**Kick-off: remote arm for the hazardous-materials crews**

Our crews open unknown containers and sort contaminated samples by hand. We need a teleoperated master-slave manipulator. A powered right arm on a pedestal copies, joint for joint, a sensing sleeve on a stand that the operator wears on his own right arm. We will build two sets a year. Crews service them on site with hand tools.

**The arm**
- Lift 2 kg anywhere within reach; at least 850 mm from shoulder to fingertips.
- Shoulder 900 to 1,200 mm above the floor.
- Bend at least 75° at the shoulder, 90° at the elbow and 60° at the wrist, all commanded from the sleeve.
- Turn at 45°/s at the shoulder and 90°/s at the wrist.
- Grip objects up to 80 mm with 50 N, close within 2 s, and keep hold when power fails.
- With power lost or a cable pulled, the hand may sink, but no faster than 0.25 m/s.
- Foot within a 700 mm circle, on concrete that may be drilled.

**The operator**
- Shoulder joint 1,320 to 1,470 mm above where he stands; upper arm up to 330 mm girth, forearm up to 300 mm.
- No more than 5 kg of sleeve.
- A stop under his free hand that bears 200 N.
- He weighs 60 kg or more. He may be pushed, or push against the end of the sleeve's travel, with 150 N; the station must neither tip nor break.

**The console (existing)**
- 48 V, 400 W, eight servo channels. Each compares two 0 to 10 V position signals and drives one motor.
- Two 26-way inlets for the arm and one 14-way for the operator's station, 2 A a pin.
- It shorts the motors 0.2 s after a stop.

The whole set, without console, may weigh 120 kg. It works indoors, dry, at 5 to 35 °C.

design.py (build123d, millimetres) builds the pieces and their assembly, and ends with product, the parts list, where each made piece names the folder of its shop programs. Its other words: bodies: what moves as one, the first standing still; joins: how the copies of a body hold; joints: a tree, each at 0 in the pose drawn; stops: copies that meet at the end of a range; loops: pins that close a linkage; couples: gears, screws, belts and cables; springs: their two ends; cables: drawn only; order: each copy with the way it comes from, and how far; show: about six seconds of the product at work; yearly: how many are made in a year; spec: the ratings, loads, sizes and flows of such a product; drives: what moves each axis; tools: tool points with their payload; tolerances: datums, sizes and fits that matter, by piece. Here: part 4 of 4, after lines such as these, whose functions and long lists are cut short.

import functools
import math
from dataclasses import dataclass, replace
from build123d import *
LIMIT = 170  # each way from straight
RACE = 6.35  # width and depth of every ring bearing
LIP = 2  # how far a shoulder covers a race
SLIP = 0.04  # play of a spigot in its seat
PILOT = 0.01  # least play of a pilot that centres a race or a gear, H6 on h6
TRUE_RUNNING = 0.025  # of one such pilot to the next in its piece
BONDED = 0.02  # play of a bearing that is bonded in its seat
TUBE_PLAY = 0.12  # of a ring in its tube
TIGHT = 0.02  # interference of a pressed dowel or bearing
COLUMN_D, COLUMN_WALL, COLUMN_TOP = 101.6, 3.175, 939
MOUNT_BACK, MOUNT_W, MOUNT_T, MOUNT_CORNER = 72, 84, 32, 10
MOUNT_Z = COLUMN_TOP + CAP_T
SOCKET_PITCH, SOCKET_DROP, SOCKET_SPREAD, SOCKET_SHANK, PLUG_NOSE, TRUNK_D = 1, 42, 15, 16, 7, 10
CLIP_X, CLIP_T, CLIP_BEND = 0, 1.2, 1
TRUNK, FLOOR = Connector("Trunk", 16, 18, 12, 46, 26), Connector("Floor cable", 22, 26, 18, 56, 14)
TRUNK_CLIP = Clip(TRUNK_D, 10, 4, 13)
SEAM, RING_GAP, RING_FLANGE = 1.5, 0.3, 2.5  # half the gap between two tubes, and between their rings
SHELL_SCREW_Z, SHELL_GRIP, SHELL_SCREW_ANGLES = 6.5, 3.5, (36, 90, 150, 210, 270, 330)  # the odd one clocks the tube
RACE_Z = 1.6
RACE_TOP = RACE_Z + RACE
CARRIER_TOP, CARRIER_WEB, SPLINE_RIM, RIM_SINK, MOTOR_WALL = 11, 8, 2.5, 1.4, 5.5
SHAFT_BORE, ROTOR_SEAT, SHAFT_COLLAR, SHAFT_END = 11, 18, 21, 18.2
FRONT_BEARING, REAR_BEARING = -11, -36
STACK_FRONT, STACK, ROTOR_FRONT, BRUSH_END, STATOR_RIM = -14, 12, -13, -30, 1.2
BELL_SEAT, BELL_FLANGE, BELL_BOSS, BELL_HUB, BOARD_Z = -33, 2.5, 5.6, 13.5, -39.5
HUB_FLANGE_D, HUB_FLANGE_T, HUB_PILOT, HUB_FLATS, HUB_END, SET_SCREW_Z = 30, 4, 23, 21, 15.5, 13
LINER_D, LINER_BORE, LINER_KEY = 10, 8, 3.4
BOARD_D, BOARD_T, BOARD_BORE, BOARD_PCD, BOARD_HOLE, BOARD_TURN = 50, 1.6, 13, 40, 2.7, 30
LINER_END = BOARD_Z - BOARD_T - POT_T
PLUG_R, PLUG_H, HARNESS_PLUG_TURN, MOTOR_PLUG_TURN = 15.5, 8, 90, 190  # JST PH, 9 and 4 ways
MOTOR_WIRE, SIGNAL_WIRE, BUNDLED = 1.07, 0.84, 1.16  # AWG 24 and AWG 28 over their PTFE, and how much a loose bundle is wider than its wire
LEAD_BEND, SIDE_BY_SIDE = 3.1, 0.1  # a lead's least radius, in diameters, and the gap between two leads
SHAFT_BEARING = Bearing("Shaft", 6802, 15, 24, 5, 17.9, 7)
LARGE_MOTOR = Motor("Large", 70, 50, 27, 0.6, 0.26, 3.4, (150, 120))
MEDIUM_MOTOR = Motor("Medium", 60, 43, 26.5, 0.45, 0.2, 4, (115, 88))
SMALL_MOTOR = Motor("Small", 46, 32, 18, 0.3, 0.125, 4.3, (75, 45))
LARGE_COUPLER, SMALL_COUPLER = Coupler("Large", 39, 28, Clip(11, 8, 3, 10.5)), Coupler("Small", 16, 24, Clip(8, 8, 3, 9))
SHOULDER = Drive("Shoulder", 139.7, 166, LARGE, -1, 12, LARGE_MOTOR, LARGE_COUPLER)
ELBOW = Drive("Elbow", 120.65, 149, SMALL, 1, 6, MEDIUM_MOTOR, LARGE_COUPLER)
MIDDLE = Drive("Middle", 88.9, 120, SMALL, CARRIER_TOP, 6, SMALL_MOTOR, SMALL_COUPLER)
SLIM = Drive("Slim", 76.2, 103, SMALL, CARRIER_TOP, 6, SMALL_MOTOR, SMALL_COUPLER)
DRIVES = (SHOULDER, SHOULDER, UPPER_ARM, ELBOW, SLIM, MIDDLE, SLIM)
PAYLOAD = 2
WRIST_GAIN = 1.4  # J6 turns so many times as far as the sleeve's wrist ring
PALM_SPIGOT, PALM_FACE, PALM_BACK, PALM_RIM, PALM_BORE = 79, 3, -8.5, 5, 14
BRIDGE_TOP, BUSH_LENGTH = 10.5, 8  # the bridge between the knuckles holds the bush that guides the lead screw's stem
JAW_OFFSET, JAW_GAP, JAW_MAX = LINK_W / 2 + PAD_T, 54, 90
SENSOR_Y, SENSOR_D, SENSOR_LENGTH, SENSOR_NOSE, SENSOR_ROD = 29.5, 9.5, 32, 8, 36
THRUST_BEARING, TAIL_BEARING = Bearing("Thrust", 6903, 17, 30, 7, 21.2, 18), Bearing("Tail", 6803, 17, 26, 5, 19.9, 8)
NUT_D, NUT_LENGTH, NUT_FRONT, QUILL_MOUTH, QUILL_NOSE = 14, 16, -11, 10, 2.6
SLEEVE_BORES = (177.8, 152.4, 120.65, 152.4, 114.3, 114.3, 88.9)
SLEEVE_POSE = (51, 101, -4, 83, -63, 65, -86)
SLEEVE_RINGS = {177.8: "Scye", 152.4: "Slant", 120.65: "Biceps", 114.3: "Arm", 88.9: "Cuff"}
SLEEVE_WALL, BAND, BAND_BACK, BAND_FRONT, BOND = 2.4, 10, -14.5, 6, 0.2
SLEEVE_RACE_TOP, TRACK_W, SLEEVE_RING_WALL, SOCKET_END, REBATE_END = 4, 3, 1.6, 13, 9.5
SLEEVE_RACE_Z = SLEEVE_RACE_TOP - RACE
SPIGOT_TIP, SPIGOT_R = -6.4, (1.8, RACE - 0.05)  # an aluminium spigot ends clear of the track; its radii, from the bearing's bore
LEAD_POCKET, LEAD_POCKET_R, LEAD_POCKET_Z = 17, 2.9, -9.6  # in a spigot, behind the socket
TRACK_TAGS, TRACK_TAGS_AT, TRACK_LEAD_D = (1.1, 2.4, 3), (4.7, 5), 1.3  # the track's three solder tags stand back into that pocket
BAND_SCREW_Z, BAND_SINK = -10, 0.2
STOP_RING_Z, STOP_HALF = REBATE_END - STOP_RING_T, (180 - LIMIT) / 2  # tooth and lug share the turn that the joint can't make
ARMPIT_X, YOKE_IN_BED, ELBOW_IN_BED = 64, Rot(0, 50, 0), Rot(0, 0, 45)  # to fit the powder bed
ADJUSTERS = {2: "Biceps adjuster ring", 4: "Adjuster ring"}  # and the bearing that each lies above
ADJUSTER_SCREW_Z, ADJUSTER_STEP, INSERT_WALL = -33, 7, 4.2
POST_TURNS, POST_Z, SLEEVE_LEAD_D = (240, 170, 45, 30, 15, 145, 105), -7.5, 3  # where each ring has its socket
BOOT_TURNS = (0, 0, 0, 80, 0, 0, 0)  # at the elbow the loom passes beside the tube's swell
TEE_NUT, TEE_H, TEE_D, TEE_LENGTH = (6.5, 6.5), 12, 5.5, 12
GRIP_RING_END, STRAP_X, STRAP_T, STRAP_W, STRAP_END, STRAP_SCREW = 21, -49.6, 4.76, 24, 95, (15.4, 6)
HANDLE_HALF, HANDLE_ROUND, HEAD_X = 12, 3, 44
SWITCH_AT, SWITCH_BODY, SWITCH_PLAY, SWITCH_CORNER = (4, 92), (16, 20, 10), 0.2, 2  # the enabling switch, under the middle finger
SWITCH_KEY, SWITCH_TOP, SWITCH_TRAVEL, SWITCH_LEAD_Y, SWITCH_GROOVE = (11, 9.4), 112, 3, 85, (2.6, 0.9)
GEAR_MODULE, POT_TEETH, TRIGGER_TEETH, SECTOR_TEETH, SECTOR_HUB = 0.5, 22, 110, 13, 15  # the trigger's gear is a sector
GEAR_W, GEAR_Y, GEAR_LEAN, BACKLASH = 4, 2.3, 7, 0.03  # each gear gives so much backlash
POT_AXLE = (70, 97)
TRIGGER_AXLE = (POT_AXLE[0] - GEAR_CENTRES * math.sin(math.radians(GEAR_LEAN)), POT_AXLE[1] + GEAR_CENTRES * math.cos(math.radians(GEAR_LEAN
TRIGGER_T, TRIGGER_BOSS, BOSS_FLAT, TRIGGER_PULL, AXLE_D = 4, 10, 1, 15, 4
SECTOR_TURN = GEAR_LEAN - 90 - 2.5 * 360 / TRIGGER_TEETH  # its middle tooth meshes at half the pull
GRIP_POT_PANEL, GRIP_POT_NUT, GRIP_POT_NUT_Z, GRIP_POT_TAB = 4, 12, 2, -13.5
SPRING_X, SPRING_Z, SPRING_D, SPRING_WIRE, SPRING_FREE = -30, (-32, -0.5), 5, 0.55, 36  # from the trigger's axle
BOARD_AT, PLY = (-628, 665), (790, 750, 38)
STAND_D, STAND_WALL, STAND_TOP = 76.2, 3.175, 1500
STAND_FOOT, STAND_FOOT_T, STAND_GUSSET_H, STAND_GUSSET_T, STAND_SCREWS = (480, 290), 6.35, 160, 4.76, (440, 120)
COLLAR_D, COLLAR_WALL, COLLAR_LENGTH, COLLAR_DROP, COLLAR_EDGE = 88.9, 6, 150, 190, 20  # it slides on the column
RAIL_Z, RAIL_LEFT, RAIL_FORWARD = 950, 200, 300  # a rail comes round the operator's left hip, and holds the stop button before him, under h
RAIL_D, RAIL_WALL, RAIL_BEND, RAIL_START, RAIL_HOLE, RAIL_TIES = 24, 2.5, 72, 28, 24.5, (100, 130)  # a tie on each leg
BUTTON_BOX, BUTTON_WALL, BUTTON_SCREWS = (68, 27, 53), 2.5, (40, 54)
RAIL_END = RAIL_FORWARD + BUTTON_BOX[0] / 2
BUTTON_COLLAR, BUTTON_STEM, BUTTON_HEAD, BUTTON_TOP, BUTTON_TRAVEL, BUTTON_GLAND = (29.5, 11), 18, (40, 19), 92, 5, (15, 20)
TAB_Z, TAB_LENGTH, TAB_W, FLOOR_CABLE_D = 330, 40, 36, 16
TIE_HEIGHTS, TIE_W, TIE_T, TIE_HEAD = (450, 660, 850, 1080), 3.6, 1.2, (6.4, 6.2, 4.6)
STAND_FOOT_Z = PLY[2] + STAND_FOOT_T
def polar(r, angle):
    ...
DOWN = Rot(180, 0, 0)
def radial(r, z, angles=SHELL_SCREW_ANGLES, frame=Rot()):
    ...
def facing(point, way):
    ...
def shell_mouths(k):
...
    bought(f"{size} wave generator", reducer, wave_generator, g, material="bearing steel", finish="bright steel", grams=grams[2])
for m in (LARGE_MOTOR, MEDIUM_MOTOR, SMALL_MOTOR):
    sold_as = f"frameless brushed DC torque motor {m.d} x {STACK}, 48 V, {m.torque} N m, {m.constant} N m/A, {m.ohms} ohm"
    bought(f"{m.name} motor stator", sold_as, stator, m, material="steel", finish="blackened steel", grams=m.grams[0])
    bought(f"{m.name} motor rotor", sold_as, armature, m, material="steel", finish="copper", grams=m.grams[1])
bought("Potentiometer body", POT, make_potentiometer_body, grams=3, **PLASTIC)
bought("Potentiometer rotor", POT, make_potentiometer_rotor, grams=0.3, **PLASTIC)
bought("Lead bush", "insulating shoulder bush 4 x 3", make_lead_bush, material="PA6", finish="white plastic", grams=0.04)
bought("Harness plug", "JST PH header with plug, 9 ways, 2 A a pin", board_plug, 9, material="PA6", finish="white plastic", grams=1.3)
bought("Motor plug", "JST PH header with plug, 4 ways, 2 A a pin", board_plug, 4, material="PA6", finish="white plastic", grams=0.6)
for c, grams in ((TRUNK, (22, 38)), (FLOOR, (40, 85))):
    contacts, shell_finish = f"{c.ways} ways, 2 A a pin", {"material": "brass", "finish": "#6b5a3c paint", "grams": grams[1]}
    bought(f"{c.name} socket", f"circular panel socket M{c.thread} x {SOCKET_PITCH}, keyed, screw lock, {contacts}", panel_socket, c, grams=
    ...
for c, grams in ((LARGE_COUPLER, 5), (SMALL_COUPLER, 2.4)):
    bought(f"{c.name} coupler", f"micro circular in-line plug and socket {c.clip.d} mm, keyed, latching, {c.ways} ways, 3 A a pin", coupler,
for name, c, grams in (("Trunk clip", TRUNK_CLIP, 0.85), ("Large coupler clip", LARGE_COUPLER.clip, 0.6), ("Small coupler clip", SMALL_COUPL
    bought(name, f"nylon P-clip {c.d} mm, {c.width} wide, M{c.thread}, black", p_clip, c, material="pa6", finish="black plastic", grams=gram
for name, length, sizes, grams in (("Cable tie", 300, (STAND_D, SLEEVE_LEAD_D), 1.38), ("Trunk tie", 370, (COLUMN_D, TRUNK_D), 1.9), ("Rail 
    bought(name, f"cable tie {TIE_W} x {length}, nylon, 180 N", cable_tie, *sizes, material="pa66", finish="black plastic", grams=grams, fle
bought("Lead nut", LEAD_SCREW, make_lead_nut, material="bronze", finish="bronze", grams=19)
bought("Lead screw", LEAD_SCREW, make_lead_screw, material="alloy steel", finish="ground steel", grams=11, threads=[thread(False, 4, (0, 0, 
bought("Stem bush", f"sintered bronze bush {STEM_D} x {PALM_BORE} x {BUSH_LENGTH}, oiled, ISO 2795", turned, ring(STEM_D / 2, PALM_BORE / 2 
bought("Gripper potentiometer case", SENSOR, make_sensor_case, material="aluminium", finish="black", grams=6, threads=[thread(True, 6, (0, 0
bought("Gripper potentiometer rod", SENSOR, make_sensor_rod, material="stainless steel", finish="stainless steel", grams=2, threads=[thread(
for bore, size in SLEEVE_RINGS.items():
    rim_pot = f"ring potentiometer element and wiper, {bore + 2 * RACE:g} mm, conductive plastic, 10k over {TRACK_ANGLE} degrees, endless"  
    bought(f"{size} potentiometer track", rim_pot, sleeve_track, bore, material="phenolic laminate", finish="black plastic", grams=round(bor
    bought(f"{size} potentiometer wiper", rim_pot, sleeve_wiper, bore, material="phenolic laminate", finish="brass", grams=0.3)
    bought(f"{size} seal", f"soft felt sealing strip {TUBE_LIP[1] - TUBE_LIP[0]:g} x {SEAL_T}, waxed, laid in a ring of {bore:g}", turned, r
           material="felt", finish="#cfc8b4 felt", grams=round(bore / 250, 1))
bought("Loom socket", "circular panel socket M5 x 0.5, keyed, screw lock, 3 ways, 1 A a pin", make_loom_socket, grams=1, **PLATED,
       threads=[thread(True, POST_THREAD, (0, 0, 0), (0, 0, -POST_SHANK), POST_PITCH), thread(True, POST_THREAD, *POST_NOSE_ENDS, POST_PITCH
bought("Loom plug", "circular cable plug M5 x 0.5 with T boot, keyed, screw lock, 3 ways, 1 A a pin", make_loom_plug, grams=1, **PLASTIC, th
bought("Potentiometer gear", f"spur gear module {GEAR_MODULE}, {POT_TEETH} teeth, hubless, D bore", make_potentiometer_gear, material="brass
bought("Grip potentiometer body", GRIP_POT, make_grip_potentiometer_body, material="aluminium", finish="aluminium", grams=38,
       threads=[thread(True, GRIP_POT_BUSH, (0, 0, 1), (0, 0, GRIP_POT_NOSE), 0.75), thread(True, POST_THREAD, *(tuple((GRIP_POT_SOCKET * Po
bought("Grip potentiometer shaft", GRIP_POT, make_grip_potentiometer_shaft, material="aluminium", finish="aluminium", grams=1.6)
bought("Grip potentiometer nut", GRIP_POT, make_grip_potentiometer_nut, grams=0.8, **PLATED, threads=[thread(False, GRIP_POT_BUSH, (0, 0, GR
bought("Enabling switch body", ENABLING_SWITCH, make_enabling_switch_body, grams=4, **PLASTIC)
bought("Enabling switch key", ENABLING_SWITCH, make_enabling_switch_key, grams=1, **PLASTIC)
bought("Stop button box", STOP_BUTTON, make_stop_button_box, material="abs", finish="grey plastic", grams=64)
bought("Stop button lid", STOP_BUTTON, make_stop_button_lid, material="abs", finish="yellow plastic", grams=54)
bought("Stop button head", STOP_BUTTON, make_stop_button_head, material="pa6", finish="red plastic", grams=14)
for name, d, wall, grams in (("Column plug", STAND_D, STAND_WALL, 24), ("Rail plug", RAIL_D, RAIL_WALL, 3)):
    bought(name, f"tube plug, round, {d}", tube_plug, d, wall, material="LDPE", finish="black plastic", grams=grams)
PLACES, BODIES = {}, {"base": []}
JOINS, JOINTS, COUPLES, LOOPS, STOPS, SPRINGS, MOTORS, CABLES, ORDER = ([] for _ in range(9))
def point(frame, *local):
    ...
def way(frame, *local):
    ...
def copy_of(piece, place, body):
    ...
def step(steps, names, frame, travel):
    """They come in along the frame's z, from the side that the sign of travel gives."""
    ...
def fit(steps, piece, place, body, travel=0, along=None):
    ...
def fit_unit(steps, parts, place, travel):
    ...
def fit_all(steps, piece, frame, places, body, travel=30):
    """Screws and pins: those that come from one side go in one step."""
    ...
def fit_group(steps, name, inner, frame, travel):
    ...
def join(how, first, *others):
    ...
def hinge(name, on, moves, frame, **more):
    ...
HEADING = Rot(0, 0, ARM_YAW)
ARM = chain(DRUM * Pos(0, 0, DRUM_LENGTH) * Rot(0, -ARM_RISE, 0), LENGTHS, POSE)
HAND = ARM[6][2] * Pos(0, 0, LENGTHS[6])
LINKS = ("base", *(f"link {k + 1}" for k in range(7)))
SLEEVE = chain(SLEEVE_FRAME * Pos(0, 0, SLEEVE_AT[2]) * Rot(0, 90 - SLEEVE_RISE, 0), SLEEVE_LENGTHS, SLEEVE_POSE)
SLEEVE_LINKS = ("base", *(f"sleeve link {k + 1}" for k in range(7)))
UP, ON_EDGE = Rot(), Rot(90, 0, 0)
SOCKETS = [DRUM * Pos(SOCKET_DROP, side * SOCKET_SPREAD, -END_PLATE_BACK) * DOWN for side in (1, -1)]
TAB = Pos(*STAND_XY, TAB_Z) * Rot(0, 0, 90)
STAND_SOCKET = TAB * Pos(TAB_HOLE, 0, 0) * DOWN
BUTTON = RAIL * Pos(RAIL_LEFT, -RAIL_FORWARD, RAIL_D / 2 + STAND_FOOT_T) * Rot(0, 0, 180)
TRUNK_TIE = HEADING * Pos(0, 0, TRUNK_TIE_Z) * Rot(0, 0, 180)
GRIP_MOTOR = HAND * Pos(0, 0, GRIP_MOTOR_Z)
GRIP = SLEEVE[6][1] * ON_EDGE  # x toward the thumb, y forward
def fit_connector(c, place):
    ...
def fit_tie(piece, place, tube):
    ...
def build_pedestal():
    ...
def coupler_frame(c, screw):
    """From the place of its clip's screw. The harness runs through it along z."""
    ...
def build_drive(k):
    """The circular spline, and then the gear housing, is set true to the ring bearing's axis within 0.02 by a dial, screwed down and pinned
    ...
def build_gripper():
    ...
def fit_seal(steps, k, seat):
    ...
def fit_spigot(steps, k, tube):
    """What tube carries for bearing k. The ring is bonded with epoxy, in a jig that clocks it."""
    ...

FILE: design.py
def build_stand():
    fit(ORDER, "Standing board", Pos(*BOARD_AT), "base", 50)
    steps, middle = [], Pos(*STAND_XY)
    foot = fit(steps, "Stand foot", middle * Pos(0, 0, PLY[2]), "base")
    column = fit(steps, "Stand column", STAND_COLUMN, "base", 30)
    join("weld", foot, column)
    for turn in (STAND_DIAGONAL, 180 - STAND_DIAGONAL, 180 + STAND_DIAGONAL, -STAND_DIAGONAL):
        place = middle * Rot(0, 0, turn) * Pos(STAND_D / 2, STAND_GUSSET_T / 2, STAND_FOOT_Z) * ON_EDGE
        join("weld", fit(steps, "Stand gusset", place, "base", 30, facing((0, 0, 0), (*polar(1, turn), 1))), foot, column)
    join("weld", column, fit(steps, "Socket tab", TAB, "base", 30, TAB * Rot(0, 90, 0)))
    rail = fit(steps, "Button rail", RAIL, "base", 30, RAIL * Rot(0, 90, 0))
    join("weld", rail, column, fit(steps, "Button plate", BUTTON * Pos(0, 0, -STAND_FOOT_T), "base", 30))
    slider, (bolt, set_screws) = [], stand_collar_holes()
    join("weld", fit(slider, "Stand collar", COLLAR, "base"), fit(slider, "Stand arm", STAND_ARM, "base", 30, COLLAR * Rot(0, 90, 0)))
    fit_group(steps, "slider", slider, UP, 280)
    fit(steps, "Height bolt", COLLAR * bolt.places[0], "base", 110)
    fit(steps, "Height nut", COLLAR * bolt.places[1], "base", 20)
    fit_all(steps, "Collar set screw", COLLAR * Pos((COLLAR_D - STAND_D) / 2 - 8, 0), set_screws.places, "base", 15)
    join("press", column, fit(steps, "Column plug", middle * Pos(0, 0, STAND_TOP), "base", 30))
    join("press", rail, fit(steps, "Rail plug", RAIL * Pos(RAIL_LEFT, -RAIL_END) * ON_EDGE, "base", 30))
    fit_group(ORDER, "stand", steps, UP, 30)
    for place in stand_foot_holes()[0].places:  # each comes in from the side, under the rail
        ORDER.append({"put": [copy_of("Wood screw", middle * Pos(0, 0, PLY[2]) * place, "base")], "path": [[0, 0, 45], [math.copysign(200, place.position.X), 0, 0]]})
    fit_connector(FLOOR, STAND_SOCKET)
    fit(ORDER, "Stop button box", BUTTON, "base", 30)
    fit_all(ORDER, "Stop button screw", BUTTON, button_screws(BUTTON_WALL), "base", 40)
    fit_unit(ORDER, (("Stop button lid", "base"), ("Stop button head", "stop button")), BUTTON, 30)
    JOINTS.append({"name": "stop button", "type": "slide", "on": "base", "moves": "stop button", "at": point(BUTTON, 0, 0, BUTTON_TOP), "axis": way(BUTTON, 0, 0, -1), "range": [0, BUTTON_TRAVEL]})
    for z in TIE_HEIGHTS:
        fit_tie("Cable tie", TAB * Pos(0, 0, z - TAB_Z), column)
    fit_tie("Rail tie", RAIL * Plane((RAIL_TIES[0], 0, 0), (0, 1, 0), (1, 0, 0)).location, rail)
    fit_tie("Rail tie", RAIL * Pos(RAIL_LEFT, -RAIL_TIES[1]) * ON_EDGE, rail)
    steps, frame = [], SLEEVE[0][0]
    yoke = fit(steps, "Shoulder yoke", frame * YOKE_IN_BED.inverse(), "base")
    join("press", yoke, *fit_all(steps, "Yoke insert", frame, yoke_inserts(), "base", 15))  # the inserts are melted in
    fit_spigot(steps, 0, yoke)
    fit_group(ORDER, "yoke", steps, STAND_ARM, -60)
    fit_all(ORDER, "Yoke screw", STAND_ARM, stand_arm_holes()[0].places, "base")


def post_frame(k):
    return SLEEVE[k][0] * radial(SLEEVE_BORES[k] / 2 + BAND, POST_Z, (POST_TURNS[k],))[0] * Rot(0, 0, BOOT_TURNS[k])


def fit_sleeve_tube(ring_steps, k, hub):
    """Gives the tube, and the copy that carries its stop lug."""
    (fixed, moving, link), body, steps = SLEEVE[k], SLEEVE_LINKS[k + 1], []
    tube = fit(steps, SLEEVE_TUBES[k], link * ELBOW_IN_BED.inverse() if k == 3 else link, body)
    parts = [tube]
    if k == 0:
        parts.append(fit(steps, "Armpit insert", link, body, 20, link * Rot(0, 90, 0)))
        join("glue", parts[1], tube, hub)
    stop = fit(steps, f"{SLEEVE_RINGS[SLEEVE_BORES[k]]} stop ring", moving * Pos(0, 0, STOP_RING_Z) * Rot(0, 0, POST_TURNS[k]), body, -15)
    join("glue", stop, *parts)
    if k + 1 in ADJUSTERS:
        join("press", tube, *fit_all(steps, "Adjuster insert", UP, adjuster_inserts(k + 1, SLEEVE[k + 1][0]), body, 10))  # melted in
    else:
        fit_spigot(steps, k + 1, tube)
    fit_group(ring_steps, f"sleeve tube {k + 1}", steps, fixed, 30)
    return tube, stop


def build_sleeve():
    """Each tube is built up with the bearing at its first end. The wiper is set last, by ohmmeter, with the lug against the tooth."""
    for k, bore in enumerate(SLEEVE_BORES):
        (fixed, moving, link), size, inner, outer = SLEEVE[k], SLEEVE_RINGS[bore], SLEEVE_LINKS[k + 1], SLEEVE_LINKS[k]
        clocked, steps = fixed * Rot(0, 0, POST_TURNS[k]), []
        if k in ADJUSTERS:
            fit_seal(ORDER, k, fit(ORDER, ADJUSTERS[k], clocked, outer, 30))
            fit_all(ORDER, "Adjuster screw", clocked, radial(adjuster_radii(k)[0] - BAND_SINK, ADJUSTER_SCREW_Z, ADJUSTER_ANGLES), outer, 15)
        band = fit(steps, f"{size} outer ring", clocked, outer)
        races = fit_unit(steps, ((f"{size} bearing outer race", outer), (f"{size} bearing inner race", inner)), fixed * Pos(0, 0, SLEEVE_RACE_Z), -25)
        hub = fit(steps, f"{size} inner ring", moving, inner, -35)
        after, stop = fit_sleeve_tube(steps, k, hub) if k < 6 else 2 * [fit(steps, "Grip ring", link, inner, 30, fixed)]
        pot = [copy_of(f"{size} potentiometer track", clocked, outer), copy_of(f"{size} potentiometer wiper", moving * Rot(0, 0, POST_TURNS[k] + 173), inner)]
        fit(steps, "Loom socket", post_frame(k), outer, 10)
        step(steps, pot, fixed, -20)
        fit_group(ORDER, f"sleeve bearing {k + 1}", steps, fixed, 30)
        fit_all(ORDER, "Ring screw", clocked, band_screws(bore / 2 + BAND - BAND_SINK), outer, 10)
        fit(ORDER, "Loom plug", post_frame(k), outer, 10)
        join("glue", band, races[0], pot[0])  # both races slide in and are bonded, so that the bearing keeps its own clearance
        join("glue", hub, races[1], after, pot[1])
        ends = [-LIMIT - SLEEVE_POSE[k], LIMIT - SLEEVE_POSE[k]]
        hinge(f"sleeve {k + 1}", outer, inner, fixed, range=ends, holds_by="hand", posed=True)  # the operator's arm holds it up
        STOPS.extend({"joint": f"sleeve {k + 1}", "at": end, "between": [stop, band]} for end in ends)


GRIP_POT_SEAT = GRIP * Pos(*POT_AXLE, -HANDLE_HALF)


def build_grip():
    steps, body = [], SLEEVE_LINKS[7]
    axle, shaft = GRIP * Pos(*TRIGGER_AXLE), GRIP_POT_SEAT * Rot(0, 0, 90 + GEAR_LEAN)
    half = fit(steps, "Handle sensor half", GRIP, body)
    pot = [copy_of("Grip potentiometer body", GRIP_POT_SEAT, body), copy_of("Grip potentiometer shaft", shaft, "grip potentiometer")]
    step(steps, pot, GRIP, -35)
    fit(steps, "Grip potentiometer nut", GRIP_POT_SEAT * Pos(0, 0, GRIP_POT_PANEL - GRIP_POT_NUT_Z), body, 25)
    pins = [fit(steps, name, GRIP * Pos(*at, -10), body, 25) for name, at in (("Trigger axle", TRIGGER_AXLE), ("Trigger stop pin", TRIGGER_STOP))]
    trigger = fit(steps, "Trigger", axle, "trigger", 25)
    wheel = fit(steps, "Trigger gear", axle * Pos(0, 0, GEAR_Y) * Rot(0, 0, SECTOR_TURN), "trigger", 15)
    pinion = fit(steps, "Potentiometer gear", shaft * Pos(0, 0, HANDLE_HALF + GEAR_Y), "grip potentiometer", 15)
    spring = fit(steps, "Trigger spring", axle * Pos(SPRING_X, SPRING_Z[0]) * Rot(-90, 0, 0), body, 15, GRIP)
    switch = GRIP * Pos(*SWITCH_AT)
    fit_unit(steps, (("Enabling switch body", body), ("Enabling switch key", "enabling switch")), switch, 20)
    fit(steps, "Handle gear half", GRIP, body, 25)
    fit_all(steps, "Handle screw", GRIP, handle_holes(-1)[0].places, body)
    strap = SLEEVE[6][1] * Pos(STRAP_X, 0) * Rot(0, -90, 0)
    fit(steps, "Strap", strap, body, 15)
    fit_all(steps, "Handle foot screw", strap, strap_holes()[1].places, body)
    fit_group(ORDER, "pistol grip", steps, SLEEVE[6][1], 30)
    fit_all(ORDER, "Strap screw", strap, strap_holes()[0].places, body)
    fit(ORDER, "Loom plug", GRIP_POT_SEAT * GRIP_POT_SOCKET, body, 10)
    join("press", half, *pins)
    join("glue", pot[1], pinion)
    join("glue", trigger, wheel)
    hinge("trigger", body, "trigger", axle, range=[0, TRIGGER_PULL])
    JOINTS.append({"name": "enabling switch", "type": "slide", "on": body, "moves": "enabling switch", "at": point(switch, 0, 0, 0), "axis": way(switch, 0, -1, 0), "range": [0, SWITCH_TRAVEL]})
    hinge("grip potentiometer", body, "grip potentiometer", shaft)
    COUPLES.append({"follows": "grip potentiometer", "drive": "trigger", "ratio": -TRIGGER_TEETH / POT_TEETH, "between": [pinion, wheel]})
    STOPS.extend({"joint": "trigger", "at": end, "between": [trigger, pins[1]]} for end in (0, TRIGGER_PULL))
    SPRINGS.append({"copy": spring, "from": [body, point(axle, SPRING_X, SPRING_Z[0], 0)], "to": ["trigger", point(axle, SPRING_X, SPRING_Z[1], 0)]})


# ================================================================ cables
# The console is a cabinet of its own. It holds the eight servo channels, their fuses and limit circuits, and a stop button.
# Rails from the console: 48 V, 400 W for the bridge amplifiers; 10 V, 0.1 A reference for the potentiometers and the wiper buffers; 10 V, 0.15 A run line for the joints' braking relays.
#   Trunk 1, socket 1: channels J1, J3, J5, J7, reference, ground and the run line. Trunk 2, socket 2: channels J2, J4, J6, the grip and the run line's return. Each motor has two pins a pole there and at its board.
#   The gears pass 65%. Rated and peak current: J1, J2 2.2 and 3.0 A; J3, J4 1.5 and 2.2 A; J5 1.6 and 2.3 A; J6, J7 0.8 and 1.6 A; grip 2.1 and 2.6 A.
#     At rated speed and peak torque no channel needs more than 44 V. Each amplifier is limited to the peak, and falls back to the rated current after 5 s; the grip's falls to nothing once the jaws stall, and the screw holds.
#   The arm's harness is of loose PTFE wires, which slide on each other as a joint turns: AWG 24 for the motors (two a pole for J1 and J2), AWG 28 for reference, ground, the run pair and each wiper.
#     It parts at a keyed coupler behind each drive and the gripper. The loop before a coupler lets its drive be drawn 60 mm out of the tube and unplugged there, and takes up the twist.
#     From the coupler a nine-wire tail goes to the joint's board (two motor pairs, the run pair, reference, ground, and the buffered wiper to the channel's summing amplifier), and the other wires go on through the liner.
#     These are threaded on the bench, and their crimp contacts then click into the next coupler's plug.
#   From the board four AWG 24 wires run on to the brushes, which a capacitor and a clamping diode suppress. A resistor draws an open wiper to ground, and the limit circuit then stops the arm.
#     J6's board scales its wiper's signal down by 1.4 about 5 V, and the console's limits for J6 are scaled with it.
#   Grip: from its coupler two wires go to the motor and three to the linear potentiometer. The trigger turns its potentiometer 75 degrees, which is 2.2 V for the jaws' stroke.
#   Sleeve: one twelve-wire loom (reference, ground, eight wipers to the mode selectors, the enabling pair) loops from ring to ring, then down the stand to its socket and the floor cable.
#     At each ring and at the grip a three-way plug taps reference, ground and that wiper. The console draws an open wiper to ground, and stops the arm if a command jumps or leaves its range.
#     The enabling pair runs on from the last plug's boot to the switch in the handle. Let go or pressed right home, it makes every channel hold its place; the arm follows again only once both poses match.
#   The stop button on its rail has the floor cable's last two ways. It lies in series with the console's, in the coil of the motor rail's contactor; so a pulled floor cable stops the arm too.
# Stopping: the contactor cuts the motor rail and the run line. The relay on each joint's board falls, and puts 11.2 ohm across its motor: 2.2 A at most from rated speed, which is within each motor's peak.
#   A pulled trunk, a blown fuse or a passed limit does the same. 0.2 s later, with the joints under 14 degrees a second, the console shorts the motors.
#   The limit circuit clamps each command to the range, and slows it to 20 degrees a second over the last 10 degrees. Once the 48 V rail gives 8 A, it slows all seven joints' commands together.
# There are no holding brakes and no fans: without current the arm sinks slowly until it hangs, so it is parked hanging.
TAIL_D, BRUSH_LEAD_D, GRIP_LEAD_D, SENSOR_LEAD_D = 3.3, 2.6, 1.8, 1.7
# The free corner of each lead, from the circular spline's seat of the drive that it goes to
BASE_LOOPS = ((-28, -73, -100), (65, -53, -75))
SERVICE_LOOPS = ((-23, -38, -84), (26, -54, -33), (44, -52, -20), (53, -57, -117), (-3, -63, -58), (56, -41, -79), (65, 26, -36))
TAIL_CORNER, GRIP_LEAD_CORNER, SENSOR_LEAD_CORNER = (-7, 36, -59), (-17, -18, -42), (-24, -18, -49)


def cable(d, finish, *stations):
    between = [s for before, s in zip(stations, stations[1:]) if min(math.dist(s[1], before[1]), math.dist(s[1], stations[-1][1])) > 0.6]
    CABLES.append({"d": d, "finish": finish, "through": [list(s) for s in (stations[0], *between, stations[-1])]})


def station(body, frame, at, heading=(0, 0, 1)):
    return body, point(frame, *at), way(frame, *Vector(heading).normalized())

def bends(body, frame, corners, radius):
    """Stations round the corners of a line, from where it leaves its first leg to where it meets its last."""
    corners, out = [Vector(corner) for corner in corners], []
    for before, here, after in zip(corners, corners[1:], corners[2:]):
        ahead, on = (here - before).normalized(), (after - here).normalized()
        turn, inward = math.radians(ahead.get_angle(on)), (on - ahead * ahead.dot(on)).normalized()
        start, count = here - ahead * radius * math.tan(turn / 2), math.ceil(turn / 0.55)
        for t in (turn * n / count for n in range(count + 1)):
            out.append(station(body, frame, start + ahead * radius * math.sin(t) + inward * radius * (1 - math.cos(t)), ahead * math.cos(t) + inward * math.sin(t)))
    return out


def run_through(d, body, frame, corners):
    """From the first corner to the last, rounding the others."""
    first, last = Vector(corners[1]) - Vector(corners[0]), Vector(corners[-1]) - Vector(corners[-2])
    return [station(body, frame, corners[0], first), *bends(body, frame, corners, LEAD_BEND * d), station(body, frame, corners[-1], last)]


def lead(d, body, frame, start, corner, end):
    """From one place to another, along the z of each, round one free corner in the frame."""
    radius = LEAD_BEND * d
    corners = [start.position, (start * Pos(0, 0, radius)).position, (frame * Pos(*corner)).position, (end * Pos(0, 0, -radius)).position, end.position]
    return [station(body, start, (0, 0, 0)), *bends(body, UP, corners, radius), station(body, end, (0, 0, 0))]


def bundle_d(k):
    """The harness where it comes to drive k; 7 is the gripper."""
    motor_wires, signal_wires = sum(4 if n < 2 else 2 for n in range(k, 8)), 2 + 2 * (k < 7) + 8 - k
    return round(BUNDLED * math.sqrt(motor_wires * MOTOR_WIRE**2 + signal_wires * SIGNAL_WIRE**2), 1)


def lay_arm_cables():
    cores = [ARM[k][0] * Pos(0, 0, d.gear_z) for k, d in enumerate(DRIVES)] + [GRIP_MOTOR]
    clipped = [(d.coupler, coupler_screw(d)) for d in DRIVES] + [(SMALL_COUPLER, cup_clip_screw())]
    inlets, outlets = ([core * coupler_frame(c, screw) * Pos(0, 0, side * c.length / 2) for core, (c, screw) in zip(cores, clipped)] for side in (-1, 1))
    half = round(bundle_d(0) / math.sqrt(2), 1)
    for socket, corner, side in zip(SOCKETS, BASE_LOOPS, (1, -1)):
        cable(half, "white plastic", *lead(half, "base", cores[0], socket * Pos(0, 0, -SOCKET_SHANK) * DOWN, corner, inlets[0] * Pos(0, side * (half + SIDE_BY_SIDE) / 2)))
    plug_top = BOARD_Z - BOARD_T - PLUG_H
    for k, d in enumerate(DRIVES):
        core, body, size = cores[k], LINKS[k], bundle_d(k + 1)
        corner = (-(d.motor.d / 2 + MOTOR_WALL + CLIP_T + d.coupler.clip.d / 2) / 2, d.coupler.length / 2 + LEAD_BEND * size, LINER_END - LEAD_BEND * size)
        cable(size, "white plastic", *lead(size, body, core, outlets[k] * Pos(TAIL_D / 2 + SIDE_BY_SIDE, 0), corner, core * Pos(0, 0, LINER_END)),
              *lead(size, LINKS[k + 1], cores[k + 1], ARM[k][1] * Pos(0, 0, d.gear_z + d.gear.top), SERVICE_LOOPS[k], inlets[k + 1]))
        cable(TAIL_D, "white plastic", *lead(TAIL_D, body, core, outlets[k] * Pos(-size / 2, 0), TAIL_CORNER, core * Pos(*polar(PLUG_R, HARNESS_PLUG_TURN), plug_top)))
        hole, plug = lead_at(d.motor), polar(PLUG_R, MOTOR_PLUG_TURN)
        radius = math.dist(hole, plug) / 2
        turn = bends(body, core, [(*hole, plug_top), (*hole, plug_top - radius), (*plug, plug_top - radius), (*plug, plug_top)], radius)
        cable(BRUSH_LEAD_D, "red plastic", station(body, core, (*hole, BRUSH_END), (0, 0, -1)), *turn)
    bush = GRIP_MOTOR * Pos(*lead_at(SMALL_MOTOR))
    cable(GRIP_LEAD_D, "red plastic", *lead(GRIP_LEAD_D, LINKS[7], GRIP_MOTOR, outlets[7] * Pos(-1, 0), GRIP_LEAD_CORNER, bush * Pos(0, 0, BELL_BACK - 0.6)), station(LINKS[7], bush, (0, 0, BRUSH_END)))
    cable(SENSOR_LEAD_D, "white plastic", *lead(SENSOR_LEAD_D, LINKS[7], GRIP_MOTOR, outlets[7] * Pos(1, 0), SENSOR_LEAD_CORNER, HAND * Pos(0, SENSOR_Y, SENSOR_BACK)))


TRUNK_RUNS = (  # each hangs beside the column, then runs over the floor toward the console
    (((66, 4, 770), (0.2, 0.06, -1)), ((123, 25, 486), (0.05, 0, -1)), ((108, 20, 220), (0, 0, -1)), ((165, -20, 75), (0.6, -0.5, -0.6)), ((262, -110, 24), (0.8, -0.5, -0.05)), ((420, -190, 9), (1, -0.2, 0))),
    (((70, 20, 770), (0.26, 0.12, -1)), ((152, 40, 440), (0, 0, -1)), ((148, 35, 220), (0, 0, -1)), ((185, 20, 60), (0.6, -0.3, -0.7)), ((300, -40, 22), (1, 0.1, 0)), ((420, 120, 9), (0.6, 1, 0))))
FLOOR_RUN = (((-565, 1025, 125), (-0.3, 0.8, -0.6)), ((-680, 1110, 18), (-0.8, 0.5, -0.06)), ((-1034, 1200, 9), (-1, 0.4, 0)), ((-1165, 1340, 9), (0, 1, 0)), ((-900, 1500, 9), (1, 0, 0)),
             ((-385, 1407, 9), (1, -0.22, 0)), ((150, 1288, FLOOR.plug_d / 2), (1, -0.22, 0)))


def end_plug(c, at, heading):
    """The plug for the console, lying on the floor."""
    fit(ORDER, f"{c.name} console plug", facing(Vector(at) + Vector(heading).normalized() * c.plug_length, -Vector(heading)), "base", 30, UP)


def lay_floor_cables():
    for socket, side, run in zip(SOCKETS, (1, -1), TRUNK_RUNS):
        y, z = side * SOCKET_SPREAD, MOUNT_Z + MOUNT_T + CLIP_T + TRUNK_D / 2
        arch = [((20 - MOUNT_BACK + x, y, z - 22 + up), (-up, 0, x)) for x, up in (polar(33, angle) for angle in (90, 135, 180))]  # clear of the mount's rear edge
        over = [((CLIP_X + TRUNK_CLIP.width / 2, y, z), (-1, 0, 0)), ((CLIP_X - TRUNK_CLIP.width / 2, y, z), (-1, 0, 0)), *arch]
        r, spread = tied(COLUMN_D, TRUNK_D)
        held = [station("base", TRUNK_TIE, (*polar(r, -side * spread), up), (0, 0, -1)) for up in (TIE_W, -TIE_W)]
        cable(TRUNK_D, "black rubber", station("base", socket, (0, 0, TRUNK.plug_length)), *(station("base", HEADING, *s) for s in over), *held, *(station("base", UP, *s) for s in run))
        end_plug(TRUNK, *run[-1])
    cable(FLOOR_CABLE_D, "black rubber", station("base", STAND_SOCKET, (0, 0, FLOOR.plug_length)), *(station("base", UP, *s) for s in FLOOR_RUN))
    end_plug(FLOOR, *FLOOR_RUN[-1])


# The far point of each slack loop. A loop is long enough to wind round its tube at either end of the range
SLEEVE_LOOPS = (((-783, 885, 1483), (-1, 1, 0)), ((-962, 805, 1445), (0.6, -0.7, -1)), ((-953, 510, 1383), (0.2, 0, -1)),
                ((-979, 500, 1278), (0, -0.1, -1)), ((-931, 337, 1108), (0.1, 0.5, -1)), ((-852, 535, 1035), (1, 0.1, 0.7)))
GRIP_LOOP = (((-100, 5, -45), (0.2, 0.2, -1)), ((-10, 18, -90), (1, 0.1, 0)), ((62, 33, -35), (0.4, 0.6, 0.8)))
STAND_LOOP = (((-560, 1020, 1240), (-0.2, 0.4, 1)), ((-635, 950, 1470), (-0.4, -0.9, 0.3)))  # with slack for the collar's highest hole


def through_boot(body, socket):
    """The loom comes down to a plug's boot, runs through it toward the hand, and rises again."""
    radius = LEAD_BEND * SLEEVE_LEAD_D
    reach = TEE_LENGTH / 2 + radius
    return bends(body, socket, [(reach, 0, TEE_H + radius), (reach, 0, TEE_H), (-reach, 0, TEE_H), (-reach, 0, TEE_H + radius)], radius)


def up_the_stand(side, top):
    """From the stand's socket up through the ties."""
    at = polar(STAND_LEAD_R, side * STAND_LEAD_TURN)
    return [station("base", TAB, (TAB_HOLE, at[1], SOCKET_SHANK)), *(station("base", TAB, (*at, z - TAB_Z)) for z in (TIE_HEIGHTS[0] - TIE_W, top + TIE_W))]


def lay_sleeve_leads():
    loom = [*up_the_stand(1, TIE_HEIGHTS[-1]), *(station("base", UP, *s) for s in STAND_LOOP)]
    for k in range(7):
        far = [station(SLEEVE_LINKS[k + 1], UP, *SLEEVE_LOOPS[k])] if k < 6 else [station(SLEEVE_LINKS[7], GRIP, *s) for s in GRIP_LOOP]
        loom += through_boot(SLEEVE_LINKS[k], post_frame(k)) + far
        clocked, r = SLEEVE[k][0] * Rot(0, 0, POST_TURNS[k]), SLEEVE_BORES[k] / 2
        cable(TRACK_LEAD_D, "white plastic", *run_through(TRACK_LEAD_D, SLEEVE_LINKS[k], clocked, [(r + BAND, 0, POST_Z), *((r + TRACK_TAGS_AT[0], y, POST_Z) for y in (0, TRACK_TAGS_AT[1]))]))  # from the socket's cups to the track's tags
    socket = GRIP_POT_SEAT * GRIP_POT_SOCKET
    cable(SLEEVE_LEAD_D, "#d8d2b0 plastic", *loom, *through_boot(SLEEVE_LINKS[7], socket)[:5])
    x, y, z = point(GRIP.inverse() * socket, 0, 0, TEE_H)
    turn = x - TEE_LENGTH / 2 - 2 * LEAD_BEND * SENSOR_LEAD_D
    to_switch = [(x, y, z), (turn, y, z), (turn, y, 0), (turn, SWITCH_LEAD_Y, 0), (SWITCH_AT[0] + SWITCH_BODY[0] / 2, SWITCH_LEAD_Y, 0)]
    cable(SENSOR_LEAD_D, "#d8d2b0 plastic", *run_through(SENSOR_LEAD_D, SLEEVE_LINKS[7], GRIP, to_switch))
    beside = tied(RAIL_D, SLEEVE_LEAD_D)[0]
    round_column = station("base", RAIL, (*polar(STAND_LEAD_R + 8, 48), -35), (0.55, -0.4, 1))
    along = bends("base", RAIL, [(0, beside, 0), (RAIL_LEFT + beside, beside, 0), (RAIL_LEFT + beside, -RAIL_END, 0)], RAIL_BEND + beside)
    cable(SLEEVE_LEAD_D, "grey plastic", *up_the_stand(-1, TIE_HEIGHTS[2]), round_column, station("base", RAIL, (RAIL_TIES[0] - TIE_W, beside, 0), (1, 0, 0)), *along,
          station("base", RAIL, (RAIL_LEFT + beside, -RAIL_TIES[1] - TIE_W, 0), (0, -1, 0)), station("base", RAIL, (RAIL_LEFT + beside, -RAIL_TIES[1] - 55, beside), (-0.1, -1, 0.45)),
          *(station("base", BUTTON * BUTTON_ENTRY, (0, 0, z), (0, 0, -1)) for z in (BUTTON_GLAND[1], -BUTTON_WALL)))


@functools.cache
def shape_of(piece):
    return MAKERS[piece]()


def copies(piece):
    return [place * shape_of(piece) for place in PLACES[piece]]


build_pedestal()
for number in range(7):
    build_drive(number)
build_gripper()
build_stand()
build_sleeve()
build_grip()
lay_arm_cables()
lay_floor_cables()
lay_sleeve_leads()

if __name__ == "__main__":
    assembly = Compound(children=[
        *copies("Foot"),  # Foot
        *copies("Column"),  # Column
        *copies("Column head"),  # Column head
        *copies("Gusset"),  # Gusset
        *copies("Lock nut"),  # Lock nut
        *copies("Levelling screw"),  # Levelling screw
        *copies("Column plate"),  # Column plate
        *copies("Cap"),  # Cap
        *copies("Shoulder mount"),  # Shoulder mount
        *copies("Mount screw"),  # Mount screw
        *copies("Drum end plate"),  # Drum end plate
        *copies("End plate screw"),  # End plate screw
        *copies("Trunk socket"),  # Trunk socket
        *copies("Trunk plug"),  # Trunk plug
        *copies("Trunk clip"),  # Trunk clip
        *copies("Clip screw"),  # Clip screw
        *copies("Trunk tie"),  # Trunk tie
        *copies("Shoulder drum"),  # Shoulder drum
        *copies("Tube screw"),  # Tube screw
        *copies("Motor shaft"),  # Motor shaft
        *copies("Large motor stator"),  # Large motor stator
        *copies("Large motor rotor"),  # Large motor rotor
        *copies("Shaft bearing outer ring"),  # Shaft bearing outer ring
        *copies("Shaft bearing inner ring"),  # Shaft bearing inner ring
        *copies("Large end bell"),  # Large end bell
        *copies("Lead bush"),  # Lead bush
        *copies("Shaft bearing washer"),  # Shaft bearing washer
        *copies("Shoulder carrier"),  # Shoulder carrier
        *copies("End bell screw"),  # End bell screw
        *copies("Generator hub"),  # Generator hub
        *copies("Shaft circlip"),  # Shaft circlip
        *copies("Hub set screw"),  # Hub set screw
        *copies("Shoulder attachment ring"),  # Shoulder attachment ring
        *copies("Stop buffer"),  # Stop buffer
        *copies("Shoulder outer ring"),  # Shoulder outer ring
        *copies("Stop pin"),  # Stop pin
        *copies("Shoulder bearing outer race"),  # Shoulder bearing outer race
        *copies("Shoulder bearing inner race"),  # Shoulder bearing inner race
        *copies("Carrier screw"),  # Carrier screw
        *copies("Large wave generator"),  # Large wave generator
        *copies("Oldham ring"),  # Oldham ring
        *copies("Hub circlip"),  # Hub circlip
        *copies("Large circular spline"),  # Large circular spline
        *copies("Large spline screw"),  # Large spline screw
        *copies("Spline pin"),  # Spline pin
        *copies("Shoulder bracket"),  # Shoulder bracket
        *copies("Bracket screw"),  # Bracket screw
        *copies("Large gear housing"),  # Large gear housing
        *copies("Large flexspline"),  # Large flexspline
        *copies("Large clamp ring"),  # Large clamp ring
        *copies("Large flexspline screw"),  # Large flexspline screw
        *copies("Large wire liner"),  # Large wire liner
        *copies("Grease seal"),  # Grease seal
        *copies("Liner pin"),  # Liner pin
        *copies("Housing screw"),  # Housing screw
        *copies("Housing pin"),  # Housing pin
        *copies("Joint board"),  # Joint board
        *copies("Potentiometer body"),  # Potentiometer body
        *copies("Potentiometer rotor"),  # Potentiometer rotor
        *copies("Harness plug"),  # Harness plug
        *copies("Motor plug"),  # Motor plug
        *copies("Board screw"),  # Board screw
        *copies("Large coupler clip"),  # Large coupler clip
        *copies("Large coupler"),  # Large coupler
        *copies("Coupler screw"),  # Coupler screw
        *copies("Shoulder tube"),  # Shoulder tube
        *copies("Upper arm tube"),  # Upper arm tube
        *copies("Medium motor stator"),  # Medium motor stator
        *copies("Medium motor rotor"),  # Medium motor rotor
        *copies("Medium end bell"),  # Medium end bell
        *copies("Upper arm carrier"),  # Upper arm carrier
        *copies("Middle attachment ring"),  # Middle attachment ring
        *copies("Middle outer ring"),  # Middle outer ring
        *copies("Middle bearing outer race"),  # Middle bearing outer race
        *copies("Middle bearing inner race"),  # Middle bearing inner race
        *copies("Small wave generator"),  # Small wave generator
        *copies("Small circular spline"),  # Small circular spline
        *copies("Small spline screw"),  # Small spline screw
        *copies("Middle bracket"),  # Middle bracket
        *copies("Small gear housing"),  # Small gear housing
        *copies("Small flexspline"),  # Small flexspline
        *copies("Small clamp ring"),  # Small clamp ring
        *copies("Small flexspline screw"),  # Small flexspline screw
        *copies("Small wire liner"),  # Small wire liner
        *copies("Upper elbow tube"),  # Upper elbow tube
        *copies("Elbow carrier"),  # Elbow carrier
        *copies("Elbow attachment ring"),  # Elbow attachment ring
        *copies("Elbow outer ring"),  # Elbow outer ring
        *copies("Elbow bearing outer race"),  # Elbow bearing outer race
        *copies("Elbow bearing inner race"),  # Elbow bearing inner race
        *copies("Elbow bracket"),  # Elbow bracket
        *copies("Lower elbow tube"),  # Lower elbow tube
        *copies("Small motor stator"),  # Small motor stator
        *copies("Small motor rotor"),  # Small motor rotor
        *copies("Small end bell"),  # Small end bell
        *copies("Slim carrier"),  # Slim carrier
        *copies("Slim attachment ring"),  # Slim attachment ring
        *copies("Slim outer ring"),  # Slim outer ring
        *copies("Slim bearing outer race"),  # Slim bearing outer race
        *copies("Slim bearing inner race"),  # Slim bearing inner race
        *copies("Slim bracket"),  # Slim bracket
        *copies("Small coupler clip"),  # Small coupler clip
        *copies("Small coupler"),  # Small coupler
        *copies("Forearm tube"),  # Forearm tube
        *copies("Middle carrier"),  # Middle carrier
        *copies("Wrist tube"),  # Wrist tube
        *copies("Hand tube"),  # Hand tube
        *copies("Gripper quill"),  # Gripper quill
        *copies("Lead nut"),  # Lead nut
        *copies("Lead screw"),  # Lead screw
        *copies("Thrust bearing outer ring"),  # Thrust bearing outer ring
        *copies("Thrust bearing inner ring"),  # Thrust bearing inner ring
        *copies("Quill circlip"),  # Quill circlip
        *copies("Tail bearing outer ring"),  # Tail bearing outer ring
        *copies("Tail bearing inner ring"),  # Tail bearing inner ring
        *copies("Gripper motor cup"),  # Gripper motor cup
        *copies("Tail bearing washer"),  # Tail bearing washer
        *copies("Palm"),  # Palm
        *copies("Stem bush"),  # Stem bush
        *copies("Motor cup screw"),  # Motor cup screw
        *copies("Crosshead"),  # Crosshead
        *copies("Crosshead screw"),  # Crosshead screw
        *copies("Gripper potentiometer case"),  # Gripper potentiometer case
        *copies("Gripper potentiometer rod"),  # Gripper potentiometer rod
        *copies("Crosshead pin"),  # Crosshead pin
        *copies("Link pin"),  # Link pin
        *copies("Crank link"),  # Crank link
        *copies("Follower link"),  # Follower link
        *copies("Finger"),  # Finger
        *copies("Finger pad"),  # Finger pad
        *copies("Standing board"),  # Standing board
        *copies("Stand foot"),  # Stand foot
        *copies("Stand column"),  # Stand column
        *copies("Stand gusset"),  # Stand gusset
        *copies("Socket tab"),  # Socket tab
        *copies("Button rail"),  # Button rail
        *copies("Button plate"),  # Button plate
        *copies("Stand collar"),  # Stand collar
        *copies("Stand arm"),  # Stand arm
        *copies("Height bolt"),  # Height bolt
        *copies("Height nut"),  # Height nut
        *copies("Collar set screw"),  # Collar set screw
        *copies("Column plug"),  # Column plug
        *copies("Rail plug"),  # Rail plug
        *copies("Wood screw"),  # Wood screw
        *copies("Floor cable socket"),  # Floor cable socket
        *copies("Floor cable plug"),  # Floor cable plug
        *copies("Stop button box"),  # Stop button box
        *copies("Stop button screw"),  # Stop button screw
        *copies("Stop button lid"),  # Stop button lid
        *copies("Stop button head"),  # Stop button head
        *copies("Cable tie"),  # Cable tie
        *copies("Rail tie"),  # Rail tie
        *copies("Shoulder yoke"),  # Shoulder yoke
        *copies("Yoke insert"),  # Yoke insert
        *copies("Scye spigot ring"),  # Scye spigot ring
        *copies("Scye seal"),  # Scye seal
        *copies("Yoke screw"),  # Yoke screw
        *copies("Scye outer ring"),  # Scye outer ring
        *copies("Scye bearing outer race"),  # Scye bearing outer race
        *copies("Scye bearing inner race"),  # Scye bearing inner race
        *copies("Scye inner ring"),  # Scye inner ring
        *copies("Sleeve shoulder tube"),  # Sleeve shoulder tube
        *copies("Armpit insert"),  # Armpit insert
        *copies("Scye stop ring"),  # Scye stop ring
        *copies("Slant spigot ring"),  # Slant spigot ring
        *copies("Slant seal"),  # Slant seal
        *copies("Scye potentiometer track"),  # Scye potentiometer track
        *copies("Scye potentiometer wiper"),  # Scye potentiometer wiper
        *copies("Loom socket"),  # Loom socket
        *copies("Ring screw"),  # Ring screw
        *copies("Loom plug"),  # Loom plug
        *copies("Slant outer ring"),  # Slant outer ring
        *copies("Slant bearing outer race"),  # Slant bearing outer race
        *copies("Slant bearing inner race"),  # Slant bearing inner race
        *copies("Slant inner ring"),  # Slant inner ring
        *copies("Sleeve upper arm tube"),  # Sleeve upper arm tube
        *copies("Slant stop ring"),  # Slant stop ring
        *copies("Adjuster insert"),  # Adjuster insert
        *copies("Slant potentiometer track"),  # Slant potentiometer track
        *copies("Slant potentiometer wiper"),  # Slant potentiometer wiper
        *copies("Biceps adjuster ring"),  # Biceps adjuster ring
        *copies("Biceps seal"),  # Biceps seal
        *copies("Adjuster screw"),  # Adjuster screw
        *copies("Biceps outer ring"),  # Biceps outer ring
        *copies("Biceps bearing outer race"),  # Biceps bearing outer race
        *copies("Biceps bearing inner race"),  # Biceps bearing inner race
        *copies("Biceps inner ring"),  # Biceps inner ring
        *copies("Sleeve upper elbow tube"),  # Sleeve upper elbow tube
        *copies("Biceps stop ring"),  # Biceps stop ring
        *copies("Biceps potentiometer track"),  # Biceps potentiometer track
        *copies("Biceps potentiometer wiper"),  # Biceps potentiometer wiper
        *copies("Sleeve lower elbow tube"),  # Sleeve lower elbow tube
        *copies("Adjuster ring"),  # Adjuster ring
        *copies("Arm seal"),  # Arm seal
        *copies("Arm outer ring"),  # Arm outer ring
        *copies("Arm bearing outer race"),  # Arm bearing outer race
        *copies("Arm bearing inner race"),  # Arm bearing inner race
        *copies("Arm inner ring"),  # Arm inner ring
        *copies("Sleeve forearm tube"),  # Sleeve forearm tube
        *copies("Arm stop ring"),  # Arm stop ring
        *copies("Biceps spigot ring"),  # Biceps spigot ring
        *copies("Arm potentiometer track"),  # Arm potentiometer track
        *copies("Arm potentiometer wiper"),  # Arm potentiometer wiper
        *copies("Sleeve wrist tube"),  # Sleeve wrist tube
        *copies("Cuff spigot ring"),  # Cuff spigot ring
        *copies("Cuff seal"),  # Cuff seal
        *copies("Cuff outer ring"),  # Cuff outer ring
        *copies("Cuff bearing outer race"),  # Cuff bearing outer race
        *copies("Cuff bearing inner race"),  # Cuff bearing inner race
        *copies("Cuff inner ring"),  # Cuff inner ring
        *copies("Grip ring"),  # Grip ring
        *copies("Cuff potentiometer track"),  # Cuff potentiometer track
        *copies("Cuff potentiometer wiper"),  # Cuff potentiometer wiper
        *copies("Handle sensor half"),  # Handle sensor half
        *copies("Grip potentiometer body"),  # Grip potentiometer body
        *copies("Grip potentiometer shaft"),  # Grip potentiometer shaft
        *copies("Grip potentiometer nut"),  # Grip potentiometer nut
        *copies("Trigger axle"),  # Trigger axle
        *copies("Trigger stop pin"),  # Trigger stop pin
        *copies("Trigger"),  # Trigger
        *copies("Trigger gear"),  # Trigger gear
        *copies("Potentiometer gear"),  # Potentiometer gear
        *copies("Trigger spring"),  # Trigger spring
        *copies("Enabling switch body"),  # Enabling switch body
        *copies("Enabling switch key"),  # Enabling switch key
        *copies("Handle gear half"),  # Handle gear half
        *copies("Handle screw"),  # Handle screw
        *copies("Strap"),  # Strap
        *copies("Handle foot screw"),  # Handle foot screw
        *copies("Strap screw"),  # Strap screw
        *copies("Trunk console plug"),  # Trunk console plug
        *copies("Floor cable console plug"),  # Floor cable console plug
    ])


def centred(face, *pilots):
    """A piece's seating face and its pilots, each (r, z, band); the first pilot is the datum of the others."""
    features = [{"at": [round(r, 3), 0, round(z, 3)], "size": band, **({"position": TRUE_RUNNING} if n else {})} for n, (r, z, band) in enumerate(pilots)]
    return {"general": "ISO 2768-fH", "datums": [[round(face[0], 3), 0, round(face[1], 3)], features[0]["at"]], "features": features}


def seated(face, *seats, frame=Rot(), general="ISO 2768-mK"):
    """A piece's seating face and its close fits, each (r, z, band)."""
    features = [{"at": point(frame, r, 0, z), "size": band} for r, z, band in seats]
    return {"general": general, "datums": [point(frame, face[0], 0, face[1]), features[0]["at"]], "features": features}

def drive_tolerances():
    b, held = SHAFT_BEARING, {}
    for d, name in CARRIERS.items():
        z, spigot = d.gear_z, (d.spigot - TUBE_PLAY) / 2
        held[name] = centred((d.inner + LIP / 2, RACE_TOP), (d.inner - PILOT / 2, RACE_TOP - 1.5, "h6"), (b.seat, z + FRONT_BEARING + 3, "H6"), (d.motor.d / 2, z + BELL_SEAT + 1, "H6"))
        held[f"{d.name} attachment ring"] = seated((d.inner + LIP / 2, RACE_Z), (d.inner - SLIP / 2, RACE_Z + 1, "h7"), (spigot, -SHELL_SCREW_Z, "h7"), general="ISO 2768-fH")
        held[f"{d.name} outer ring"] = seated((d.outer - LIP / 2, RACE_Z), (d.outer + PILOT / 2, RACE_Z + 2, "H6"), (spigot, SHELL_SCREW_Z, "h7"), general="ISO 2768-fH")
        held[f"{d.name} bracket"] = centred((d.outer - LIP / 2, RACE_TOP), (d.outer, RACE_TOP + 1, "h6"))
    for g, size in GEARS.items():
        held[f"{size} gear housing"] = centred((g.housing_d / 2 + 1, g.flange_z), ((g.bore - PILOT - TIGHT) / 2, g.cup_end + 2, "H6"))
        held[f"{size} clamp ring"] = centred((g.bore / 2 + 1, g.cup_end - g.boss_t), ((g.bore - PILOT) / 2, g.cup_end - 2, "h6"), ((LINER_D + SLIP) / 2, g.cup_end, "H7"))
    for m in (LARGE_MOTOR, MEDIUM_MOTOR, SMALL_MOTOR):
        held[f"{m.name} end bell"] = centred((m.d / 2 + 0.5, BELL_SEAT), ((m.d - PILOT) / 2, BELL_SEAT + 1, "h6"), (b.seat, REAR_BEARING + 2, "H6"))
    held["Generator hub"] = centred((HUB_PILOT / 2 + 1, 0), (b.journal + PILOT / 2, 3, "H6"))
    held["Motor shaft"] = centred((b.journal + 0.7, FRONT_BEARING), (b.journal, FRONT_BEARING + 2, "h6"), (b.journal, REAR_BEARING + 2, "h6"))
    held["Motor shaft"]["features"].append({"at": [ROTOR_SEAT / 2, 0, STACK_FRONT - STACK / 2], "size": "h7"})
    return held


def shell_tolerances():
    """Each ring is h7 in a tube's H8 seat, which leaves 0.12 to 0.22 of play."""
    held = {"Drum end plate": seated((SHOULDER.spigot / 2 + 2, SEAM), ((SHOULDER.spigot - TUBE_PLAY) / 2, SHELL_SCREW_Z, "h7"))}
    for k, name in enumerate(SHELLS):
        near, far = (seated((m.bore + 2, m.edge), (m.bore, math.copysign(SHELL_SCREW_Z, m.edge), "H8"), frame=m.frame) for m in shell_mouths(k))
        held[name] = {**near, "features": near["features"] + far["features"]}
    return held


def gripper_tolerances():
    rim, front, rear, motor = PALM_SPIGOT / 2 - PALM_RIM, FRONT_BEARING + 2, REAR_BEARING + 2, STACK_FRONT - STACK / 2
    return {"Palm": seated((rim - 1, PALM_BACK), (THRUST_BEARING.seat, PALM_BACK + 2, "H7"), (rim, PALM_BACK - 0.5, "H7"), (PALM_BORE / 2, BRIDGE_TOP - 2, "H7"), ((PALM_SPIGOT - TUBE_PLAY) / 2, -SHELL_SCREW_Z, "h7"),
                           general="ISO 2768-fH"),
            "Gripper motor cup": seated((rim - 1, FRONT_BEARING), (rim - SLIP / 4, FRONT_BEARING - 1, "h7"), (SMALL_MOTOR.d / 2, motor, "H7"), (TAIL_BEARING.seat, rear, "H7"), general="ISO 2768-fH"),
            "Gripper quill": seated((THRUST_BEARING.journal + 1, FRONT_BEARING), (THRUST_BEARING.journal, front, "h6"), (TAIL_BEARING.journal, rear, "h6"), (ROTOR_SEAT / 2, motor, "h7"), ((NUT_D + SLIP) / 2, motor, "H7"),
                                    general="ISO 2768-fH")}


def sleeve_tolerances():
    """The races have 0.02 to 0.07 of play for their bond, and each outer ring 0.12 to 0.22 on its spigot."""
    held = {}
    for k, bore in enumerate(SLEEVE_BORES):
        r, size = bore / 2, SLEEVE_RINGS[bore]
        held[f"{size} outer ring"] = seated((r + RACE - LIP / 2, SLEEVE_RACE_TOP), (r + RACE + BONDED / 2, 0, "H7"))
        held[f"{size} inner ring"] = seated((r + SLEEVE_RING_WALL / 2, SLEEVE_RACE_Z), (r - BONDED / 2, 0, "h7"))
        held[ADJUSTERS.get(k) or SPIGOT_RINGS[bore]] = seated((r + (SPIGOT_R[0] + LEAD_POCKET_R) / 2, SPIGOT_TIP), (r + SPIGOT_R[1], BAND_BACK + 2, "h7"))
    r = SLEEVE_BORES[6] / 2
    return {**held, "Grip ring": seated((r + LIP / 2, SLEEVE_RACE_TOP), (r + SLIP, REBATE_END, "H8"))}


def tolerances():
    pinned = [[f"{size} gear housing", f"{size} clamp ring"] for size in GEARS.values()]
    for d in (SHOULDER, ELBOW, MIDDLE, SLIM):
        pinned += [[f"{d.name} outer ring", f"{d.name} bracket"], [f"{d.name} bracket", f"{GEARS[d.gear]} gear housing"]]
    return {**drive_tolerances(), **shell_tolerances(), **gripper_tolerances(), **sleeve_tolerances(), "together": pinned}


def follow(angles, gap):
    """The operator holds the enabling switch half in, moves the sleeve and pulls the trigger; the powered arm turns each bearing through the same angle, but J6 through WRIST_GAIN times its ring's."""
    move = {f"{name}{k + 1}": angle for k, angle in enumerate(angles) for name in ("J", "sleeve ")}
    return {**move, "sleeve 6": round(angles[5] / WRIST_GAIN, 1), "enabling switch": SWITCH_TRAVEL / 2 * any(angles), "grip": round(crosshead_z(gap) - crosshead_z(JAW_GAP), 3), "trigger": round(TRIGGER_PULL * (1 - gap / JAW_MAX), 1)}


product = {
    "name": "Ames master-slave manipulator arm",
    "yearly": 2,
    "pieces": PIECES,
    "bodies": BODIES,
    "joins": JOINS,
    "joints": JOINTS,
    "couples": COUPLES,
    "loops": LOOPS,
    "stops": STOPS,
    "springs": SPRINGS,
    "drives": MOTORS,
    "tools": [{"on": "Palm-1", "at": point(HAND, 0, 0, 160), "payload_kg": PAYLOAD}],
    "cables": CABLES,
    "order": ORDER,
    "tolerances": tolerances(),
    "show": [
        {"move": follow((15, -20, 20, -45, 30, -50, -30), JAW_MAX), "seconds": 1.4},  # reach out with the jaws open
        {"move": follow((15, -20, 20, -45, 30, -50, -30), 5), "seconds": 0.7},  # grip
        {"move": follow((-35, -45, -40, 35, 70, -20, 60), 5), "seconds": 1.8},  # lift and carry
        {"move": follow((-35, -45, -40, 35, 70, -20, 60), JAW_MAX), "seconds": 0.6},  # let go
        {"move": follow((0, 0, 0, 0, 0, 0, 0), JAW_GAP), "seconds": 1.5},
    ],
    "spec": {"grams": 109000, "volts": 48, "watts": 400},
}
